Subject: A carpenter's brace for our catalogue

Hello,

We sell hand tools to joiners, boatbuilders and restoration crews, many of whom work where there is no power or where power tools are not allowed. They ask us for a carpenter's brace: the hand crank that turns auger bits, countersinks and screwdriver bits. We expect to sell 5,000 a year.

It should have the usual 10 inch (254 mm) sweep. It must take bits with the standard square tapered tang: 5 mm across at the tip, 9 to 10 mm at the base, 32 to 38 mm long. Bits are changed by hand, without tools, and must not stay behind in the hole when the brace is pulled back.

Much of the work is in corners and between joists. With only 60 degrees of handle swing the user must still be able to drive a bit, in either direction. In the open, it must also turn full circles and drive both ways without resetting anything.

Please allow for 25 N m at the bit, either way, and a 300 N push on the head, without lasting bend. The head rests against the palm or chest and must stay still there while the crank turns. The sweep handle must not rub the hand.

It has to fit a 400 mm tool roll with the chuck open or shut, and weigh no more than 1.5 kg. It will see rain, sawdust and rough boxes. Owners should be able to renew the metal finish with an oily rag.

We are aiming at a factory cost of 45 euros. The maker is a general hand-tool works with metal and wood machining, presswork, bending, welding, heat treatment, grinding and finishing. Castings, forgings, mouldings, pressed-powder parts, springs and standard hardware come from outside suppliers.

Regards,
Purchasing

## Design

**What the hand and the bit ask for**

A 10 inch sweep means a throw of 127 mm. At 25 N m the hand pushes with 25/0.127 = 197 N.

The push is the harder load on the frame. It runs down the axis, while the grip lies 127 mm to one side, so the grip is bent by 300 × 127 = 38 N m.

**A bent rod, with the ratchet across its end**

The frame is one bent C45 rod. At 13 mm across, the push gives 38,100/216 = 177 MPa at the grip, and about a third more, 235 MPa, on the inside of the tight bends beside it. Even normalised C45 yields only at about 340 MPa. If all 25 N m of cranking bends the rod there too, at 25,000/216 = 116 MPa across the push, the two make √(235² + 116²) = 262 MPa, so there is room for both. A 10 mm rod would reach 388 MPa and begin to yield. A 16 mm rod would add about 0.2 kg and use up nearly all of the mass allowance.

The ratchet could sit in line with a rod bent back on to the axis. With the same 19.5 mm bend and 23 mm socket, that moves the wheel at least 47 mm forward and makes the open brace 402 mm long. Instead, the rod's last arm enters the ratchet housing square to the spindle. This saves a bend and keeps the open length at 355 mm.

The rod is a light press fit, 0.015 mm, in the socket, with a 4 mm spring pin across it. The pin matters because the handle force acts 66 mm behind the arm and can twist the rod in its socket by 197 × 66 = 13 N m.

**Driving in a corner**

One double-ended pawl would drive right or left, but needs another piece to lock both ways. Two separate pawls do it all: one down drives right, the other drives left, both down lock the spindle for full circles, and both up free it.

The wheel has eight notches, so the step is 45 degrees. Six notches would need more than the whole 60 degree swing, once play is counted. Ten notches of the same 5.5 mm width would leave tooth roots of about 1.5 mm instead of 3.2 mm.

The pawl load is 25,000/11.75 = 2.1 kN. Its 3 mm pin takes it in double shear at 2,130/(2 × 7.07) = 150 MPa. Across the 9 mm slot it also bends the pin, by about 2,130 × 9/8 = 2,400 N mm or 900 MPa, which suits only a hardened dowel: at 60 HRC it bears over 2,000 MPa. The pivot lies about 1.4 mm outside the line of force, so load draws the nose deeper.

One coil spring pushes a follower bar on to the heels of both pawls. The bar rocks on its stud, so one pawl can be parked while the other works. When the thumb swings a pawl out, its heel passes centre and the bar settles on a flat that holds it there.

A 5 mm spring pin joins wheel and spindle. Each of its two shear planes carries 25,000/14 = 1.8 kN, against a rating of 17.5 kN for the pair.

**Gripping a tapered square**

A fixed square socket fits one taper only, and these tangs vary in base and length. A three-jaw drill chuck has no seats for four corners. I use two loose jaws with V-grooves, in a slot across the spindle.

The shell screws back along the spindle. Its 30 degree cone closes the jaw heads and drives the jaws back on to a 90 degree seat, which closes their tails. They can tilt to the tang's taper and grip both ends. The tang stops on a loose pin at 71.5 mm from the wheel's middle, so its base lies between 103.5 and 109.5 mm. There the groove narrows from its deepest place, at 102.5 mm, to a lip at 112.5 mm. That lip holds the bit when the brace is pulled back.

The 15/16-12 thread moves the shell 2.12 mm a turn, and friction keeps it tight. After 10.5 mm a set screw in the shell meets a collar on the spindle, so the shell cannot come off on site.

**A head that stays still**

A plain thrust face would drag on the palm with about 0.15 × 300 × 6.7 = 300 N mm. Thirteen 3 mm balls remove most of that, at 23 N each. They run in a hardened cup on the rod's shoulder, under a hardened washer. The quill turns on a 10 mm journal, kept by an E-clip with 0.3 mm of end play. A rosewood pad 70 mm across is screwed to it.

**A wooden grip on a finished crank**

The sweep handle spins on the rod with 0.5 mm of play. A one-piece handle would have to go on before bending, and then through the turning and the hot browning bath. I split it lengthwise and glue the halves round the finished bow. Two hollow ferrules, threaded round the bends first and then swaged, stop it sliding.

**Making 5,000 a year for the money**

The cost aim decides against milling the housing from solid, and against rolling bearings for the spindle. The housing is sand-cast ductile iron, and the spindle runs directly in its bores. The quill is cast the same way. Both need draft, and stock on the machined faces.

- Pawls and follower bar are pressed from steel powder, sintered and hardened. This asks for flat outlines and few levels.
- Jaws are drop-forged 42CrMo4, with stock on the fitting faces, which are then milled, turned and hardened.
- Spindle, shell and wheel are machined from 42CrMo4 bar. The wheel and the shell's cone are hardened.
- Cup and ball washer are turned from 100Cr6, hardened and ground. The spindle washer is stamped.
- The bow is bent with one radius, so one die serves, and then turned and milled at its ends.
- Handle and pad are turned rosewood, varnished.

Balls, clip, dowels, spring pins, wood screws and the stop screw are bought. Most of the exposed steel and iron is browned or blackened and oiled, because plating cannot be renewed with a rag.

**Putting it together**

1. Thread the ferrules round the bends. Press on the housing in a fixture that lines its bore up with the head journal, and pin it.
2. Glue the handle halves round the waxed rod and swage the ferrules.
3. Insert spring and follower bar, hold them back, and fit the pawls and their pins.
4. Place the wheel, pass the spindle through its washer into housing and wheel, and pin wheel and spindle together.
5. Slide in the jaws with their spring and pin, screw on the shell and set the stop screw.
6. Stack cup, greased balls, washer and quill, push in the clip and screw on the pad.

**Check against the brief**

- Sweep: met, 254 mm.
- Tang: met. The open jaws pass an 11 mm square, and the shell is turned by hand.
- Bit held on withdrawal: the lip closes over every tang length asked for; to be tested.
- 60 degree swing, both directions: met, with a 45 degree step, or about 47 degrees with the slack of the one working pawl.
- Full circles both ways: met, with both pawls down. There is about 3 degrees of slack at the notches, plus pin play.
- 25 N m: to be tested. The pins worked above have margin, but the pawl nose bears on only about 0.9 mm of flat tooth flank.
- 300 N push: met by the bow, at about 262 MPa inside the bends with the cranking load, against 340 MPa. The ball race under an off-centre push is to be tested.
- Still head, free handle: not shown yet. The ball race and the 0.5 mm play serve them; drag to be tested under the full push and handle force.
- Length: met, 350 mm shut and 355 mm open, against 400 mm.
- Mass: met, about 1.3 kg against 1.5 kg.
- Renewable finish: met for the oil film on the browned metal. The ratchet parts, with the pawls' thumb lobes, are bare steel under oil and grease, and need wiping after rain.
- 45 euros: not costed. The castings, pressed-powder parts, plain spindle bearings and bought hardware serve it, but supplier prices and shop times must be added up before release.

Some weak spots stay open. The shut jaws leave a 4.5 mm square hole, so thinner round shanks are not held. The loose jaws have 0.2 mm of play in their slot, so a long bit must be held straight while the shell is tightened; the point of a 200 mm bit could otherwise sit up to an estimated 2 mm off axis. A closer slot has to be worked out. The shell's wall is only 0.9 mm at the jaw chamber, so a drop on the nose needs testing, and a dent would call for a thicker wall. Nothing is sealed, so the bearings rely on grease and cleaning; that they last in rain and sawdust isn't shown, and a trial must decide on seals. Alignment of head and chuck rests on the pressing fixture, whose tolerance is still to be set.

design.py (build123d, millimetres) builds the pieces and their assembly, and ends with product, the parts list, where each made piece names the folder of its shop programs. Its other words: bodies: what moves as one, the first standing still; joins: how the copies of a body hold; joints: a tree, each at 0 in the pose drawn; after: joints that move first; holds_by: the pair that keeps a setting, or hand, or load; lifted: off the floor for this move; stops: copies that meet at the end of a range; couples: gears, screws, belts and cables; followers: pushed along until they touch; springs: their two ends; order: each copy with the way it comes from, and how far; show: about six seconds of the product at work; stands: false if it is held, hung or bolted down; along: threaded on before the wire is fixed; yearly: how many are made in a year; spec: the ratings, loads, sizes and flows of such a product.

FILE: design.py
"""Ratchet bit brace with a 10 inch sweep, a ball-bearing head and a two-jaw chuck."""

import math

from build123d import *


# Bow. x runs along the spindle, from the middle of the ratchet wheel toward the bit.
THROW, ROD_D, BEND_R, SPLAY = 127, 13, 19.5, 7.5
GRIP_SPAN = 129  # between the two arms, along the handle
SHOULDER_X = -176  # the head bears here
ROD_END, SOCKET_D, SOCKET_GRIP, SEAT_R = 33, 12.5, 0.015, 1  # the rod's end is a light press fit in the socket, and a cross pin holds it
JOURNAL_D, JOURNAL_L, JOURNAL_PLAY, JOURNAL_R = 10, 35, 0.06, 0.8
CLIP_D, CLIP_OUT, CLIP_T, HEAD_PLAY = 7, 14, 0.9, 0.3  # E-clip DIN 6799

# Sweep handle. It is two halves, glued round the finished bow with their seam in the bow's plane
HANDLE_X, HANDLE_L, HANDLE_D, HANDLE_END_D, HANDLE_BORE = -66, 71, 30, 27, 13.5
FERRULE_L, FERRULE_D, FERRULE_END_D, FERRULE_GAP = 10, 22, 15, 0.25
# A ferrule is hollow behind its neck, which passes the bends FERRULE_PLAY wide and is then swaged tight on the rod
FERRULE_NECK, FERRULE_MOUTH, FERRULE_PLAY, FERRULE_GRIP = 3.5, 19, 0.6, 0.02

# Head. Heights count from the bow's shoulder toward the pad.
CUP_D, CUP_H, CUP_R = 19.5, 7, 2
CUP_FLOOR, CUP_BORE, CUP_HOLE, RACE_R, RACE_HOLE = 2.3, 16.4, 11.5, 1, 10.2
BALL_D, BALLS, RACE_D, RACE_T = 3, 13, 16, 2
QUILL_Z = CUP_FLOOR + BALL_D + RACE_T
STEM_D, STEM_ROOT_D, STEM_L, STEM_R = 19, 21, 19, 7
FLANGE_D, FLANGE_H, FLANGE_R, FLANGE_EDGE = 69, 7, 5, 0.6
WEB, RECESS_D = 4.5, 58  # the recess centres the pad
PAD_D, PAD_H, PAD_R, PAD_CROWN = 70, 20.5, 14, 3
POCKET_D, POCKET_H = 20, 6  # room in the pad for the rod's end
SCREW_D, SCREW_L, SCREW_CIRCLE, SCREWS, SCREW_TURN = 3.5, 16, 20, 3, 85
SCREW_HOLE, PILOT_D, PILOT_L = 3.8, 2.5, 14
PAD_Z = QUILL_Z + STEM_L + WEB
AXIS_Z = PAD_D / 2

# Ratchet housing. In these pieces Z is the spindle's axis and X runs along the arm.
CHEEK_W, BOSS_D, BOSS_L, BOSS_R = 26.5, 25.5, 19.5, 3
SOCKET_L, SOCKET_PIN_AT, SOCKET_LEAD = 56, 47.5, 0.3
# Oval sections of the arm: distance from the axis, width before the flats, thickness
ARM = [(-18, 36, 23), (0, 36, 23), (14, 35, 22.5), (28, 27, 21), (42, 20.5, 19), (SOCKET_L, 17, 17)]
SLOT_W, SLOT_FLOOR = 9, 23
SPINDLE_D, SPINDLE_PLAY, SPINDLE_TAIL = 14, 0.06, 12.5
SOCKET_PIN_D, SOCKET_PIN_L, WHEEL_PIN_D, WHEEL_PIN_L = 4, 18, 5, 20  # spring pins ISO 8752
PIN_GRIP = 0.02  # undersize dowel reamers

# Ratchet
WHEEL_D, WHEEL_W, TEETH, NOTCH_W, NOTCH_FLOOR = 25, 8.5, 8, 5.5, 10
NOTCH_R = 1  # cutter's radius in the notches
NOTCH_AT = 1.5 * 360 / TEETH  # the notch that a pawl drops into
PIVOT, PAWL_PIN_D, PAWL_PIN_L = Vector(14.5, 8.25), 3, 20
PAWL_W, LOBE_AT, LOBE_R, SERRATIONS, SERRATION_STEP = 8.6, 15, 2.8, 6, 21
PAWL_HOLE, HUB_R, HEEL, HEEL_R, PARK = 3.15, 3.1, 4.4, 0.5, 85  # pawls, pins and bar are greased
BACKLASH, NOSE_R, NOSE_TIP, BACK_R, BELLY_R = 0.3, 1, 9.5, 2.2, 4
BAR_L, BAR_T = 25.5, 2
GUIDE_D, STUD_D, STUD_L = 7.4, 4.5, 8  # the stud stands in the spring, and lets the bar rock on to both pawls
BAR_AT = PIVOT.X + HEEL
SPRING_AT = BAR_AT + BAR_T
SPRING_D, SPRING_WIRE, SPRING_L, SPRING_FREE = 7.1, 1, ROD_END - SPRING_AT, 15.3

# Chuck, shut. Lengths count from the middle of the wheel.
WASHER_D, WASHER_HOLE, WASHER_T = 28.5, 14.6, 1
SPINDLE_SHOULDER = BOSS_L + WASHER_T + 0.05
THREAD_D, PITCH, THREAD_CORE, THREAD_PLAY = 23.8, 25.4 / 12, 21.6, 0.1  # 15/16-12 UN, classes 2A and 2B
MALE_D, NUT_D = THREAD_D - THREAD_PLAY / 2, THREAD_D + THREAD_PLAY / 2
RUNOUT, RUNOUT_D, THREAD_FROM, THREAD_TO, THREAD_LEAD = 3.5, 21, 24, 38, 1.3
PRONG_D, PRONG_END, JAW_SLOT, JAW_FLOOR = 21.5, 94, 10.2, 59.5
TANG_BORE, SEAT_D, SEAT_AT = 13, 12, 57.5  # the bore clears the tang's corners, and ends in a 90 degree seat for the jaws' tails
SHELL_FROM, SHELL_TO, SKIRT_D, SKIRT_TO = 21.2, 115, 26, 34
BARREL_D, KNURL_FROM, KNURL_TO = 29.5, 37.5, 91
NECK_D, NECK_AT, NOSE_D, SHELL_R = 27.5, 94, 34.5, 3
RELIEF_D, NUT_FROM, NUT_TO = 24.2, 22, 38
CHAMBER_FROM, CHAMBER_D, CHAMBER_L, CONE = 85, 29, 1.5, 30
# The tip of a set screw in the shell runs in a neck of the spindle, and stops the shell where the jaws are wide open
SHELL_TRAVEL, STOP_D, STOP_L, STOP_AT, STOP_NECK_D = 10.5, 4, 6, 44.5, 17
STOP_COLLAR = STOP_AT + STOP_D / 2 + SHELL_TRAVEL

# The jaws lie loose in the slot. The shell's cone closes their heads and drives them back, so that the seat closes their tails:
# they tilt to the tang's taper, and grip its tip and its base. They take round shanks from 4.5, and square tangs up to 11.
MOUTH_D, JAW_TIP, JAW_DOME, JAW_GAP = 18, 120, 1, 0.04
JAW_W, FLANK_TO, FLANK_R = 10, 97, 1
CREST_D, CREST_AT, CREST_R, JAW_CONE = 20, 113.5, 6, CONE + 3  # at any tilt the round crest bears on the shell
TAIL_D, TAIL_CONE, TAIL_TO, HEEL_D, HEEL_FROM, HEEL_TO, WAIST_D, WAIST_AT = 8, 2.5, 60.5, 15, 62.5, 67, 13.2, 94
JAW_FLOAT = (TANG_BORE - TAIL_D) / 2  # so far a tail slides outward and forward on the seat
TAIL_AT = SEAT_AT - (SEAT_D - TAIL_D) / 2
JAW_PIN_AT, JAW_PIN_D, JAW_PIN_L, JAW_HOLE = 70, 3, 20, 3.4  # a loose pin through both jaws keeps them level, and the tang bottoms on it
# V-groove for the square tapered bit tang (5 at the tip, 9 to 10 at the base, 32 to 38 long): place and depth.
# It narrows again toward the lip, and there closes over the base of a tang of any of these lengths.
GROOVE = [(JAW_PIN_AT, 1.7), (102.5, 4.8), (112.5, 3.2), (JAW_TIP, 3.2)]
JAW_SPRING_AT, JAW_POCKET_D, JAW_POCKET_H = 65, 5, 4.5
JAW_SPRING_D, JAW_SPRING_WIRE, JAW_SPRING_L, JAW_SPRING_FREE = 4.6, 0.5, 2 * JAW_POCKET_H, 20

BASE = (Align.CENTER, Align.CENTER, Align.MIN)
TOP = (Align.CENTER, Align.CENTER, Align.MAX)


def tan(degrees):
    return math.tan(math.radians(degrees))


def corners(sketch, *points):
    """The corners of a sketch that lie nearest to the points."""
    return [sketch.vertices().sort_by_distance(tuple(point))[0] for point in points]


def cone_z(d):
    """Where the shell's closing cone is d across."""
    return SHELL_TO - (d - MOUTH_D) / 2 / tan(CONE)


KNEE_X = -GRIP_SPAN - THROW * tan(SPLAY)
BOW_PATH = [(SHOULDER_X - JOURNAL_L, 0), (KNEE_X, 0), (-GRIP_SPAN, -THROW), (0, -THROW), (0, -ROD_END)]
CLIP_Z, SEAT_END = PAD_Z + HEAD_PLAY, SOCKET_L + SEAT_R


def make_bow():
    with BuildPart() as bow:
        with BuildLine() as path:
            FilletPolyline(BOW_PATH, radius=BEND_R)
        with BuildSketch(Plane.YZ.offset(BOW_PATH[0][0])):
            Circle(ROD_D / 2)
        sweep(path=path.wire())
        with BuildSketch(), Locations((SHOULDER_X, (JOURNAL_D - JOURNAL_PLAY) / 2)):  # head journal
            RectangleRounded(2 * JOURNAL_L, ROD_D, JOURNAL_R, align=(Align.MAX, Align.MIN))
        revolve(axis=Axis.X, mode=Mode.SUBTRACT)
        with BuildSketch(Plane.YZ.offset(SHOULDER_X - CLIP_Z)):  # clip groove
            Circle(ROD_D)
            Circle(CLIP_D / 2, mode=Mode.SUBTRACT)
        extrude(amount=-CLIP_T - 0.05, mode=Mode.SUBTRACT)
        chamfer(bow.faces().sort_by(Axis.X)[0].edges(), 0.5)
        chamfer(bow.faces().sort_by_distance(BOW_PATH[-1])[0].edges(), 0.5)
        with BuildSketch(), Locations(((SOCKET_D + SOCKET_GRIP) / 2, -SEAT_END)):  # seat for the socket
            RectangleRounded(ROD_D, SEAT_END - ROD_END + SEAT_R, SEAT_R, align=(Align.MIN, Align.MIN))
        revolve(axis=Axis.Y, mode=Mode.SUBTRACT)
        with Locations(Plane.YZ * Pos(-SOCKET_PIN_AT, 0)):
            Cylinder(SOCKET_PIN_D / 2, 2 * ROD_D, mode=Mode.SUBTRACT)
    return bow.part


def make_handle():
    with BuildPart() as handle:
        with BuildSketch(Plane.XZ) as profile:
            ends = (HANDLE_END_D / 2, 0), (HANDLE_END_D / 2, HANDLE_L)
            with BuildLine():
                ThreePointArc(ends[0], (HANDLE_D / 2, HANDLE_L / 2), ends[1])
                Polyline(ends[1], (HANDLE_BORE / 2, HANDLE_L), (HANDLE_BORE / 2, 0), ends[0])
            make_face()
            fillet(corners(profile, *ends), 1)
        revolve(axis=Axis.Z, revolution_arc=180)
    return handle.part


def make_ferrule(bore=ROD_D - FERRULE_GRIP):
    """As swaged; with a wider bore, the blank."""
    end = math.sqrt(FERRULE_END_D ** 2 + bore ** 2 - ROD_D ** 2)
    with BuildPart() as ferrule:
        with BuildSketch(Plane.XZ) as profile:
            rims = (FERRULE_D / 2, 0), (end / 2, FERRULE_L)
            Polygon(*rims, (bore / 2, FERRULE_L), (bore / 2, FERRULE_L - FERRULE_NECK), (FERRULE_MOUTH / 2, 0), align=None)
            fillet(corners(profile, *rims), 0.5)
        revolve(axis=Axis.Z)
    return ferrule.part


def make_cup():
    with BuildPart() as cup:
        Cylinder(CUP_D / 2, CUP_H, align=BASE)
        fillet(cup.edges().sort_by(Axis.Z)[0], CUP_R)
        chamfer(cup.edges().sort_by(Axis.Z)[-1], 0.4)
        with Locations((0, 0, CUP_H)):
            CounterBoreHole(CUP_HOLE / 2, CUP_BORE / 2, CUP_H - CUP_FLOOR)
        fillet(cup.faces().filter_by(Plane.XY).sort_by(Axis.Z)[1].outer_wire().edges(), RACE_R)
    return cup.part


def make_ring(outer, inner, height):
    with BuildPart() as ring:
        Cylinder(outer / 2, height, align=BASE)
        Hole(inner / 2)
    return ring.part


def make_ball_washer():
    return make_ring(RACE_D, RACE_HOLE, RACE_T)


def make_quill_body():
    with BuildPart() as body:
        with BuildSketch(Plane.XZ) as profile:
            root, rim = (STEM_ROOT_D / 2, STEM_L), (FLANGE_D / 2 - 0.5, STEM_L)
            Polygon((0, 0), (STEM_D / 2, 0), root, rim, (FLANGE_D / 2, STEM_L + FLANGE_H), (0, STEM_L + FLANGE_H), align=None)
            fillet(corners(profile, root), STEM_R)
            fillet(corners(profile, rim), FLANGE_R)
        revolve(axis=Axis.Z)
    return body.part


def make_quill():
    with BuildPart() as quill:
        add(make_quill_body())
        chamfer(quill.faces().sort_by(Axis.Z)[-1].edges(), FLANGE_EDGE)
        with Locations((0, 0, STEM_L + FLANGE_H)):
            CounterBoreHole(JOURNAL_D / 2, RECESS_D / 2, FLANGE_H - WEB)
        with Locations(Location((0, 0, STEM_L), (0, 180, 0))), PolarLocations(SCREW_CIRCLE, SCREWS, 180):
            CounterSinkHole(SCREW_HOLE / 2, SCREW_D, counter_sink_angle=90)
    return quill.part


def make_pad():
    step = FLANGE_H - WEB
    with BuildPart() as pad:
        with BuildSketch(Plane.XZ) as profile:
            seam, edge = (PAD_D / 2, step), (PAD_D / 2, step + PAD_H - PAD_CROWN)
            with BuildLine():
                Polyline((0, step + PAD_H), (0, 0), (RECESS_D / 2 - 0.3, 0), (RECESS_D / 2 - 0.3, step), seam, edge)
                TangentArc((0, step + PAD_H), edge, tangent=(1, 0))
            make_face()
            fillet(corners(profile, edge), PAD_R)
            fillet(corners(profile, seam), 1.5)
        revolve(axis=Axis.Z)
        Cylinder(POCKET_D / 2, POCKET_H, align=BASE, mode=Mode.SUBTRACT)
        with PolarLocations(SCREW_CIRCLE, SCREWS):
            Cylinder(PILOT_D / 2, PILOT_L, align=BASE, mode=Mode.SUBTRACT)
    return pad.part


def make_housing_body(stock=0):
    """The solid casting, with stock on the end of the boss."""
    with BuildPart() as body:
        for place, wide, thick in ARM:
            with BuildSketch(Plane.YZ.offset(place)):
                Ellipse(wide / 2, thick / 2, rotation=180)
        loft()
        Cylinder(BOSS_D / 2, BOSS_L + stock, align=BASE)
        fillet(body.edges(Select.NEW), BOSS_R)
        with BuildSketch():  # flat sides and round end
            SlotCenterPoint((SOCKET_L, 0), (0, 0), CHEEK_W)
        extrude(amount=CHEEK_W, both=True, mode=Mode.INTERSECT)
    return body.part


def make_housing():
    with BuildPart() as housing:
        add(make_housing_body())
        with Locations((SLOT_FLOOR, 0)):
            Box(2 * CHEEK_W, 2 * CHEEK_W, SLOT_W, align=(Align.MAX, Align.CENTER, Align.CENTER), mode=Mode.SUBTRACT)
        Hole(SPINDLE_D / 2)
        with Locations((PIVOT.X, PIVOT.Y), (PIVOT.X, -PIVOT.Y)):
            Hole((PAWL_PIN_D - PIN_GRIP) / 2)
        with Locations(Plane.YZ.offset(SOCKET_L)):
            CounterBoreHole(GUIDE_D / 2, SOCKET_D / 2, SOCKET_L - ROD_END, SOCKET_L - BAR_AT)
            Cone(SOCKET_D / 2, SOCKET_D / 2 + SOCKET_LEAD, SOCKET_LEAD, align=TOP, mode=Mode.SUBTRACT)
        with Locations((SOCKET_PIN_AT, 0)):
            Hole(SOCKET_PIN_D / 2)
    return housing.part


def make_wheel():
    """X runs through a notch and along the cross pin."""
    with BuildPart() as wheel:
        with BuildSketch():
            Circle(WHEEL_D / 2)
            with PolarLocations(NOTCH_FLOOR + NOTCH_W / 2, TEETH):
                RectangleRounded(NOTCH_W, NOTCH_W, NOTCH_R, mode=Mode.SUBTRACT)
        extrude(amount=WHEEL_W / 2, both=True)
        Hole(SPINDLE_D / 2)
        with Locations(Plane.YZ):
            Hole(WHEEL_PIN_D / 2)
    return wheel.part


def make_pawl_outline():
    """About the pivot, with the nose down in its notch."""
    def in_notch(up, across):
        return Vector(up, across).rotate(Axis.Z, NOTCH_AT) - PIVOT

    face = NOTCH_W / 2 - BACKLASH
    tip, brow, lobe = in_notch(NOSE_TIP, face), in_notch(LOBE_AT, face), in_notch(LOBE_AT, face - LOBE_R)
    belly = in_notch(WHEEL_D / 2 + 0.35, -NOTCH_W / 2)
    corner = Vector(HEEL, HEEL * tan(PARK / 2))
    back = corner + Vector(0, corner.X - lobe.X).rotate(Axis.Z, PARK)  # lies under the bar when the pawl is parked
    with BuildSketch() as outline:
        Polygon(corner, back, brow, tip, belly, Vector(HUB_R, 0).rotate(Axis.Z, 235), Vector(HUB_R, 0).rotate(Axis.Z, -40), (HEEL, HEEL / 2), align=None)
        Circle(HUB_R)
        with Locations(lobe):
            Circle(LOBE_R)
        fillet(corners(outline, corner), HEEL_R)
        fillet(corners(outline, tip), NOSE_R)
        fillet(corners(outline, lobe + (LOBE_R, 0)), BACK_R)
        fillet(corners(outline, belly), BELLY_R)
        with Locations(lobe), PolarLocations(LOBE_R, SERRATIONS, 40, SERRATIONS * SERRATION_STEP):
            Circle(0.3, mode=Mode.SUBTRACT)
    return outline.sketch


def make_pawl():
    with BuildPart() as pawl:
        extrude(make_pawl_outline(), PAWL_W / 2, both=True)
        Hole(PAWL_HOLE / 2)
    return pawl.part


def make_follower_bar():
    with BuildPart() as bar:
        with BuildSketch():
            RectangleRounded(PAWL_W, BAR_L, 0.5)
        extrude(amount=BAR_T)
        Cylinder(STUD_D / 2, BAR_T + STUD_L, align=BASE)
        fillet(bar.faces().filter_by(Plane.XY).sort_by(Axis.Z)[1].inner_wires()[0].edges(), 0.3)
    return bar.part


def make_ratchet_spring():
    return make_ring(SPRING_D, SPRING_D - 2 * SPRING_WIRE, SPRING_L)


def make_spindle_washer():
    return make_ring(WASHER_D, WASHER_HOLE, WASHER_T)


def make_spindle_blank():
    journal, thread, neck, prong = (SPINDLE_D - SPINDLE_PLAY) / 2, MALE_D / 2, STOP_NECK_D / 2, PRONG_D / 2
    with BuildPart() as blank:
        with BuildSketch(Plane.XZ) as profile:
            tail, root, lead = (journal, -SPINDLE_TAIL), (journal, SPINDLE_SHOULDER), THREAD_TO + THREAD_LEAD
            Polygon((0, -SPINDLE_TAIL), tail, root, (RUNOUT_D / 2, SPINDLE_SHOULDER), (RUNOUT_D / 2, THREAD_FROM), (thread, THREAD_FROM),
                    (thread, THREAD_TO), (thread - THREAD_LEAD, lead), (neck, lead), (neck, STOP_COLLAR), (prong, STOP_COLLAR),
                    (prong, PRONG_END), (0, PRONG_END), align=None)
            fillet(corners(profile, tail), 1)
            fillet(corners(profile, root), 0.5)
            chamfer(corners(profile, (prong, PRONG_END)), 0.5)
        revolve(axis=Axis.Z)
    return blank.part


def make_spindle():
    with BuildPart() as spindle:
        add(make_spindle_blank())
        with Locations((0, 0, PRONG_END)):
            Hole(TANG_BORE / 2, PRONG_END - SEAT_AT)
            Box(THREAD_D, JAW_SLOT, PRONG_END - JAW_FLOOR, align=TOP, mode=Mode.SUBTRACT)
        with Locations((0, 0, SEAT_AT)):
            Cone(0, SEAT_D / 2, SEAT_D / 2, align=TOP, mode=Mode.SUBTRACT)
        with Locations(Rot(0, 0, 180 / TEETH) * Rot(0, 90, 0)):
            Hole(WHEEL_PIN_D / 2)
    return spindle.part


def make_shell():
    # The barrel carries a diamond knurl from KNURL_FROM to KNURL_TO, which is rolled in and drawn smooth
    skirt, barrel, core, nut = SKIRT_D / 2, BARREL_D / 2, THREAD_CORE / 2, NUT_D / 2
    with BuildPart() as shell:
        with BuildSketch(Plane.XZ) as profile:
            waist = (skirt, SKIRT_TO), (barrel, KNURL_FROM), (barrel, KNURL_TO), (NECK_D / 2, NECK_AT)
            nose = (NOSE_D / 2, SHELL_TO)
            Polygon((skirt, SHELL_FROM), *waist, nose, (MOUTH_D / 2, SHELL_TO),
                    (CHAMBER_D / 2, cone_z(CHAMBER_D)), (CHAMBER_D / 2, cone_z(CHAMBER_D) - CHAMBER_L), (core, CHAMBER_FROM),
                    (core, NUT_TO + RUNOUT), (RELIEF_D / 2, NUT_TO + RUNOUT), (RELIEF_D / 2, NUT_TO), (nut, NUT_TO),
                    (nut, NUT_FROM), (RELIEF_D / 2, NUT_FROM), (RELIEF_D / 2, SHELL_FROM), align=None)
            fillet(corners(profile, *waist, nose), SHELL_R)
        revolve(axis=Axis.Z)
        with Locations(Location((0, barrel, STOP_AT), (-90, 0, 0))):
            Hole(STOP_D / 2, barrel)
    return shell.part


def make_jaw_body(stock=0):
    """Both jaws as one solid of revolution, with stock on head and tail."""
    tail, heel, rim, end = TAIL_D / 2 + stock, HEEL_D / 2, JAW_TIP - JAW_DOME, TAIL_AT - TAIL_CONE - stock
    with BuildPart() as body:
        with BuildSketch(Plane.XZ) as profile:
            steps = (tail, end + TAIL_CONE), (tail, TAIL_TO - stock), (heel, HEEL_FROM - stock)
            back = (heel, HEEL_TO), (WAIST_D / 2, WAIST_AT), (CREST_D / 2 + stock, CREST_AT + stock)
            Polygon((0, end), (tail - TAIL_CONE, end), *steps, *back, (CREST_D / 2 - (rim - CREST_AT) * tan(JAW_CONE) + 1.5 * stock, rim), (0, JAW_TIP + stock), align=None)
            fillet(corners(profile, *steps), 1.5)
            fillet(corners(profile, *back), CREST_R)
        revolve(axis=Axis.Z)
    return body.part


def make_jaw():
    with BuildPart() as jaw:
        add(make_jaw_body())
        split(bisect_by=Plane.YZ.offset(JAW_GAP / 2))
        with BuildSketch(Plane.YZ):  # flanks
            with Locations((JAW_W, FLANK_TO), (-JAW_W, FLANK_TO)):
                RectangleRounded(JAW_W, FLANK_TO, FLANK_R, align=(Align.CENTER, Align.MAX))
        extrude(amount=CREST_D, mode=Mode.SUBTRACT)
        for place, depth in GROOVE:
            with BuildSketch(Plane.XY.offset(place)):
                RegularPolygon(depth, 4)
        loft(ruled=True, mode=Mode.SUBTRACT)
        with Locations(Plane.YZ * Pos(0, JAW_PIN_AT)):
            Hole(JAW_HOLE / 2)
        with Locations(Plane.YZ * Pos(0, JAW_SPRING_AT)):
            Cylinder(JAW_POCKET_D / 2, JAW_POCKET_H, align=BASE, mode=Mode.SUBTRACT)
    return jaw.part


def make_jaw_spring():
    return make_ring(JAW_SPRING_D, JAW_SPRING_D - 2 * JAW_SPRING_WIRE, JAW_SPRING_L)


def make_ball():
    with BuildPart() as ball:
        Sphere(BALL_D / 2)
    return ball.part


def make_clip():
    with BuildPart() as clip:
        with BuildSketch():
            Circle(CLIP_OUT / 2)
            Circle(CLIP_D / 2, mode=Mode.SUBTRACT)
            Rectangle(CLIP_OUT, 0.85 * CLIP_D, align=(Align.MIN, Align.CENTER), mode=Mode.SUBTRACT)
        extrude(amount=CLIP_T)
    return clip.part


def make_screw():
    r = SCREW_D / 2
    with BuildPart() as screw:
        with BuildSketch(Plane.XZ):
            Polygon((0, 0), (0, -SCREW_L), (r, 1.2 * SCREW_D - SCREW_L), (r, -r), (SCREW_D, 0), align=None)
        revolve(axis=Axis.Z)
        Box(2 * SCREW_D, 0.8, 1, align=TOP, mode=Mode.SUBTRACT)
    return screw.part

def make_stop_screw():
    with BuildPart() as screw:
        Cylinder(STOP_D / 2, STOP_L, align=TOP)
        chamfer(screw.edges().sort_by(Axis.Z)[0], 0.45)
        with BuildSketch():
            RegularPolygon(STOP_D / 4, 6, major_radius=False)
        extrude(amount=-2.3, mode=Mode.SUBTRACT)
    return screw.part


def make_dowel(d, length):
    lead = 0.5
    with BuildPart() as pin:
        with Locations((0, 0, lead)):
            Cylinder(d / 2, length - lead, align=BASE)
        fillet(pin.edges().sort_by(Axis.Z)[-1], 0.08 * d)
        Cone(d / 2 - lead * tan(15), d / 2, lead, align=BASE)
    return pin.part


def make_spring_pin(d, length, lead):
    wall = d / 5
    with BuildPart() as pin:
        Cylinder(d / 2, length, align=TOP)
        chamfer(pin.edges().filter_by(GeomType.CIRCLE), lead, wall / 2)
        Cylinder(d / 2 - wall, length, align=TOP, mode=Mode.SUBTRACT)
        Box(0.12 * d, d, length, align=(Align.CENTER, Align.MAX, Align.MAX), mode=Mode.SUBTRACT)
    return pin.part


CRANK = Pos(0, 0, AXIS_Z)
CHUCK = CRANK * Location(Plane((0, 0, 0), x_dir=(0, -1, 0), z_dir=(1, 0, 0)))
HEAD = CRANK * Location(Plane((SHOULDER_X, 0, 0), x_dir=(0, -1, 0), z_dir=(-1, 0, 0)))
GRIP = CHUCK * Pos(THROW, 0, HANDLE_X)
QUILL = HEAD * Rot(0, 0, SCREW_TURN)
WHEEL = CHUCK * Rot(0, 0, 180 / TEETH)
FLIP, ALONG_X = Rot(180, 0, 0), Rot(0, 90, 0)

if __name__ == "__main__":
    half, ferrule, ball, screw, pawl, jaw = make_handle(), make_ferrule(), make_ball(), make_screw(), make_pawl(), make_jaw()
    pawl_pin = make_dowel(PAWL_PIN_D, PAWL_PIN_L)
    assembly = Compound(children=[
        QUILL * Pos(0, 0, QUILL_Z) * make_quill(),  # Quill-1
        QUILL * Pos(0, 0, PAD_Z) * make_pad(),  # Pad-1
        *[QUILL * place * Pos(0, 0, QUILL_Z + STEM_L) * FLIP * screw for place in PolarLocations(SCREW_CIRCLE, SCREWS)],  # Pad screw
        HEAD * Pos(0, 0, QUILL_Z - RACE_T) * make_ball_washer(),  # Ball washer-1
        *[HEAD * place * Pos(0, 0, CUP_FLOOR + BALL_D / 2) * ball for place in PolarLocations((CUP_BORE - BALL_D) / 2 - 0.02, BALLS)],  # Ball
        HEAD * make_cup(),  # Bearing cup-1
        HEAD * Pos(0, 0, CLIP_Z) * make_clip(),  # Head clip-1
        CRANK * make_bow(),  # Bow-1
        *[GRIP * Rot(0, 0, turn) * Pos(0, 0, -HANDLE_L / 2) * half for turn in (0, 180)],  # Sweep handle
        *[GRIP * side * Pos(0, 0, HANDLE_L / 2 + FERRULE_GAP) * ferrule for side in (Pos(), FLIP)],  # Ferrule
        CHUCK * make_housing(),  # Ratchet housing-1
        CHUCK * Pos(SOCKET_PIN_AT, 0, SOCKET_PIN_L / 2) * make_spring_pin(SOCKET_PIN_D, SOCKET_PIN_L, 0.75),  # Housing pin-1
        CHUCK * Pos(SPRING_AT, 0) * ALONG_X * make_ratchet_spring(),  # Ratchet spring-1
        CHUCK * Pos(BAR_AT, 0) * ALONG_X * make_follower_bar(),  # Follower bar-1
        *[CHUCK * side * Pos(PIVOT) * pawl for side in (FLIP, Pos())],  # Pawl
        *[CHUCK * Pos(PIVOT.X, side * PIVOT.Y, -PAWL_PIN_L / 2) * pawl_pin for side in (-1, 1)],  # Pawl pin
        WHEEL * make_wheel(),  # Ratchet wheel-1
        WHEEL * Pos(WHEEL_PIN_L / 2, 0) * ALONG_X * make_spring_pin(WHEEL_PIN_D, WHEEL_PIN_L, 1),  # Wheel pin-1
        CHUCK * Pos(0, 0, BOSS_L) * make_spindle_washer(),  # Spindle washer-1
        CHUCK * make_spindle(),  # Spindle-1
        *[CHUCK * Rot(0, 0, turn) * jaw for turn in (0, 180)],  # Jaw
        CHUCK * Pos(-JAW_PIN_L / 2, 0, JAW_PIN_AT) * ALONG_X * make_dowel(JAW_PIN_D, JAW_PIN_L),  # Jaw pin-1
        CHUCK * Pos(-JAW_POCKET_H, 0, JAW_SPRING_AT) * ALONG_X * make_jaw_spring(),  # Jaw spring-1
        CHUCK * make_shell(),  # Chuck shell-1
        CHUCK * Pos(0, BARREL_D / 2, STOP_AT) * Rot(-90, 0, 0) * make_stop_screw(),  # Stop screw-1
    ])

STEEL, WOOD = "#54391b steel", "#24140a rosewood"  # brown oxide, oiled; dark varnish
SHELL_TURN = 360 * SHELL_TRAVEL / PITCH
JAW_RANGE = {"slide": [0, JAW_FLOAT * math.sqrt(2)], "turn": [0, 3]}  # along the seat, and about the tail; a jaw can also lean inward a little
PAWL_SWING = 96  # a pawl rests at PARK, and can be pushed on until its thumb lobe meets the end of the bar


def made(folder, material, finish=STEEL, **more):
    return {"folder": folder, "material": material, "finish": finish, **more}


def dowel(d, length, grams):
    return {"bought": f"hardened dowel pin {d} m6 x {length}, steel, ISO 8734", "material": "hardened steel, 60 HRC", "finish": "ground steel", "grams": grams}


def spring_pin(d, length, shear, grams):
    return {"bought": f"slotted spring pin ISO 8752 {d} x {length}, heavy duty, {shear} kN", "material": "spring steel", "finish": "oiled spring steel", "grams": grams}


def point(s=0, t=0, z=0):
    return list((CHUCK * Pos(s, t, z)).position)


def put(*copies, way=None, travel=0):
    return {"put": list(copies), "from": way, "travel": travel} if way else {"put": list(copies)}


def numbered(name, count):
    return [f"{name}-{n + 1}" for n in range(count)]


def thread(male, start, end):
    return [{"male": male, "d": MALE_D if male else NUT_D, "pitch": PITCH, "from": [0, 0, start], "to": [0, 0, end]}]


X, BACK, OUT, UP, DOWN = [1, 0, 0], [-1, 0, 0], [0, 1, 0], [0, 0, 1], [0, 0, -1]
product = {
    "name": "Ratchet bit brace",
    "yearly": 5000,
    "stands": False,
    "pieces": {
        "Bow": made("bow", "steel C45"),
        "Sweep handle": made("sweep_handle", "rosewood", WOOD),  # one half
        "Ferrule": made("ferrule", "cold-heading steel C10C", set=True),
        "Pad": made("pad", "rosewood", WOOD),
        "Quill": made("quill", "ductile iron"),
        "Bearing cup": made("bearing_cup", "bearing steel 100Cr6"),
        "Ball washer": made("ball_washer", "bearing steel 100Cr6", "steel"),
        "Ratchet housing": made("ratchet_housing", "ductile iron"),
        "Ratchet wheel": made("ratchet_wheel", "alloy steel 42CrMo4", "steel"),
        "Pawl": made("pawl", "sintered steel", "steel"),
        "Follower bar": made("follower_bar", "sintered steel", "steel"),
        "Ratchet spring": made("ratchet_spring", "spring steel", "steel"),
        "Spindle": made("spindle", "alloy steel 42CrMo4", threads=thread(True, THREAD_FROM, THREAD_TO)),
        "Spindle washer": made("spindle_washer", "spring steel"),
        "Chuck shell": made("chuck_shell", "alloy steel 42CrMo4", threads=thread(False, NUT_FROM, NUT_TO)),
        "Jaw": made("jaw", "alloy steel 42CrMo4", "blackened steel"),
        "Jaw spring": made("jaw_spring", "spring steel", "steel"),
        "Pad screw": {"bought": "WOOD 3.5x16", "finish": STEEL},
        "Ball": {"bought": "BALL 3"},
        "Head clip": {"bought": "DIN6799 7"},
        "Housing pin": spring_pin(SOCKET_PIN_D, SOCKET_PIN_L, 11.24, 1.05),
        "Wheel pin": spring_pin(WHEEL_PIN_D, WHEEL_PIN_L, 17.54, 1.82),
        "Pawl pin": dowel(PAWL_PIN_D, PAWL_PIN_L, 1.1),
        "Jaw pin": dowel(JAW_PIN_D, JAW_PIN_L, 1.1),
        "Stop screw": {"bought": "ISO4026 M4x6", "finish": "blackened steel"},  # set flush, with thread lock
    },
    "bodies": {
        "head": ["Quill-1", "Pad-1", *numbered("Pad screw", SCREWS), "Ball washer-1"],
        # The balls roll, and cup and both washers are only nipped by the feed force; each is listed with the body that it lies on
        "bow": ["Bow-1", "Bearing cup-1", *numbered("Ball", BALLS), "Head clip-1", "Ferrule-1", "Ferrule-2", "Ratchet housing-1", "Housing pin-1",
                "Pawl pin-1", "Pawl pin-2", "Ratchet spring-1", "Spindle washer-1"],
        "handle": ["Sweep handle-1", "Sweep handle-2"],
        "bar": ["Follower bar-1"],
        "upper pawl": ["Pawl-1"],
        "lower pawl": ["Pawl-2"],
        "spindle": ["Spindle-1", "Ratchet wheel-1", "Wheel pin-1", "Jaw spring-1"],
        "shell": ["Chuck shell-1", "Stop screw-1"],
        "near jaw": ["Jaw-1"],
        "far jaw": ["Jaw-2"],
        "jaw pin": ["Jaw pin-1"],
    },
    "joins": [
        ["Ferrule-1", "Bow-1", "crimp"], ["Ferrule-2", "Bow-1", "crimp"], ["Sweep handle-1", "Sweep handle-2", "glue"],
        ["Ratchet housing-1", "Bow-1", "press"], ["Housing pin-1", "Ratchet housing-1", "press"], ["Housing pin-1", "Bow-1", "press"],
        ["Pawl pin-1", "Ratchet housing-1", "press"], ["Pawl pin-2", "Ratchet housing-1", "press"],
        ["Wheel pin-1", "Spindle-1", "press"], ["Wheel pin-1", "Ratchet wheel-1", "press"],
    ],
    "joints": [
        {"name": "crank", "type": "hinge", "on": "head", "moves": "bow", "at": point(z=SHOULDER_X - QUILL_Z - STEM_L / 2), "axis": X, "holds_by": "hand", "lifted": True},
        {"name": "grip", "type": "hinge", "on": "bow", "moves": "handle", "at": point(THROW, 0, HANDLE_X), "axis": X},
        # The spindle turns one way with one pawl parked, both ways with both parked, and is locked with both down; one of these is given
        {"name": "ratchet", "type": "hinge", "on": "bow", "moves": "spindle", "at": point(), "axis": X, "after": {"upper pawl": PARK}},
        {"name": "upper pawl", "type": "hinge", "on": "bow", "moves": "upper pawl", "at": point(PIVOT.X, -PIVOT.Y), "axis": X, "range": [0, PAWL_SWING],
         "holds_by": ["Follower bar-1", "Pawl-1"]},
        {"name": "lower pawl", "type": "hinge", "on": "bow", "moves": "lower pawl", "at": point(PIVOT.X, PIVOT.Y), "axis": BACK, "range": [0, PAWL_SWING],
         "holds_by": ["Follower bar-1", "Pawl-2"]},
        # The bar also rocks a little on its stud, to bear on both pawls
        {"name": "bar", "type": "slide", "on": "bow", "moves": "bar", "at": point(SLOT_FLOOR), "axis": [0, -1, 0], "range": [-0.1, SLOT_FLOOR - BAR_AT - BAR_T - 0.2]},
        {"name": "shell", "type": "screw", "on": "spindle", "moves": "shell", "at": point(z=NUT_TO), "axis": X, "pitch": PITCH, "range": [0, SHELL_TURN],
         "holds_by": ["Chuck shell-1", "Spindle-1"]},  # the thread locks itself, and the jaw spring keeps it loaded
        {"name": "near jaw", "type": "turn-slide", "on": "spindle", "moves": "near jaw", "at": point(TAIL_D / 2, 0, TAIL_AT), "axis": [1, -1, 0], "about": DOWN, "range": JAW_RANGE},
        {"name": "far jaw", "type": "turn-slide", "on": "spindle", "moves": "far jaw", "at": point(-TAIL_D / 2, 0, TAIL_AT), "axis": [1, 1, 0], "about": UP, "range": JAW_RANGE},
        {"name": "jaw pin", "type": "slide", "on": "spindle", "moves": "jaw pin", "at": point(z=JAW_PIN_AT), "axis": X, "range": [-0.2, JAW_FLOAT + 0.2]},
    ],
    "stops": [{"joint": "shell", "at": SHELL_TURN, "between": ["Stop screw-1", "Spindle-1"]}],
    "couples": [{"follows": "jaw pin", "drive": "near jaw.slide", "ratio": math.sqrt(0.5), "between": ["Jaw pin-1", "Jaw-1"]}],  # the jaws carry their pin along
    "followers": [
        {"joint": "lower pawl", "between": ["Pawl-2", "Ratchet wheel-1"], "toward": -1},  # the upper pawl rides the teeth alike when it is down
        {"joint": "bar", "between": ["Follower bar-1", "Pawl-1", "Pawl-2"], "toward": -1},
        {"joint": "near jaw.slide", "between": ["Jaw-1", "Chuck shell-1"], "toward": 1},
        {"joint": "far jaw.slide", "between": ["Jaw-2", "Chuck shell-1"], "toward": 1},
        {"joint": "near jaw.turn", "between": ["Jaw-1", "Chuck shell-1"], "toward": 1},
        {"joint": "far jaw.turn", "between": ["Jaw-2", "Chuck shell-1"], "toward": 1},
    ],
    "springs": [
        {"copy": "Ratchet spring-1", "from": ["bar", point(SPRING_AT)], "to": ["bow", point(ROD_END)]},
        {"copy": "Jaw spring-1", "from": ["far jaw", point(-JAW_POCKET_H, 0, JAW_SPRING_AT)], "to": ["near jaw", point(JAW_POCKET_H, 0, JAW_SPRING_AT)]},
    ],
    "order": [
        put("Bow-1"),
        {"put": ["Ferrule-2"], "along": "Bow-1"},
        {"put": ["Ferrule-1"], "along": "Bow-1"},
        put("Ratchet housing-1", way=OUT, travel=30),  # pressed on in a fixture that lines its bore up with the head's journal
        put("Housing pin-1", way=X, travel=25),
        put("Sweep handle-1", way=DOWN, travel=20),
        put("Sweep handle-2", way=UP, travel=20),  # the rod is waxed against the glue; then the ferrules are swaged, each against a shim
        put("Ratchet spring-1", way=OUT, travel=60),
        put("Follower bar-1", way=OUT, travel=50),
        put("Pawl-1", way=UP, travel=20),  # the bar is held back against its spring until the pawls are pinned
        put("Pawl-2", way=DOWN, travel=20),
        put("Pawl pin-1", "Pawl pin-2", way=BACK, travel=25),
        put("Ratchet wheel-1", way=OUT, travel=30),
        put("Spindle washer-1", way=X, travel=10),
        put("Spindle-1", way=X, travel=40),
        put("Wheel pin-1", way=[0, math.cos(math.pi / TEETH), math.sin(math.pi / TEETH)], travel=30),
        {"group": "jaws", "steps": [put("Jaw-1"), put("Jaw spring-1", way=OUT, travel=10), put("Jaw-2", way=OUT, travel=15), put("Jaw pin-1", way=OUT, travel=22)]},
        put("@jaws", way=X, travel=45),
        put("Chuck shell-1", way=X, travel=105),  # slid over the pinched jaws, then screwed on
        put("Stop screw-1", way=DOWN, travel=10),
        put("Bearing cup-1", way=BACK, travel=40),
        *[put(ball, way=BACK, travel=40) for ball in numbered("Ball", BALLS)],
        put("Ball washer-1", way=BACK, travel=40),
        put("Quill-1", way=BACK, travel=40),
        put("Head clip-1", way=OUT, travel=14),
        put("Pad-1", way=BACK, travel=20),
        put(*numbered("Pad screw", SCREWS), way=X, travel=20),
    ],
    "spec": {
        "size": [350, None, 70],
        "grams": 1300,
        "loads": [{"joint": "ratchet", "newton_metres": 25}, {"on": "Pad-1", "newtons": 300, "way": X}],
        "work": [{"drive": "shell", "by": "hand", "out": "near jaw.slide", "travel": 3.4}],
    },
    "show": [
        {"move": {"shell": SHELL_TURN}, "seconds": 0.9},
        {"move": {"shell": 0}, "seconds": 0.9},
        {"move": {"upper pawl": PARK}, "seconds": 0.5},
        {"move": {"crank": -90, "ratchet": 90, "grip": 90}, "seconds": 0.9},  # return stroke: the chuck stands still
        {"move": {"crank": 0, "grip": 0}, "seconds": 0.6},  # working stroke
        {"move": {"crank": 720, "grip": -720}, "seconds": 2.4, "steady": True},
    ],
}
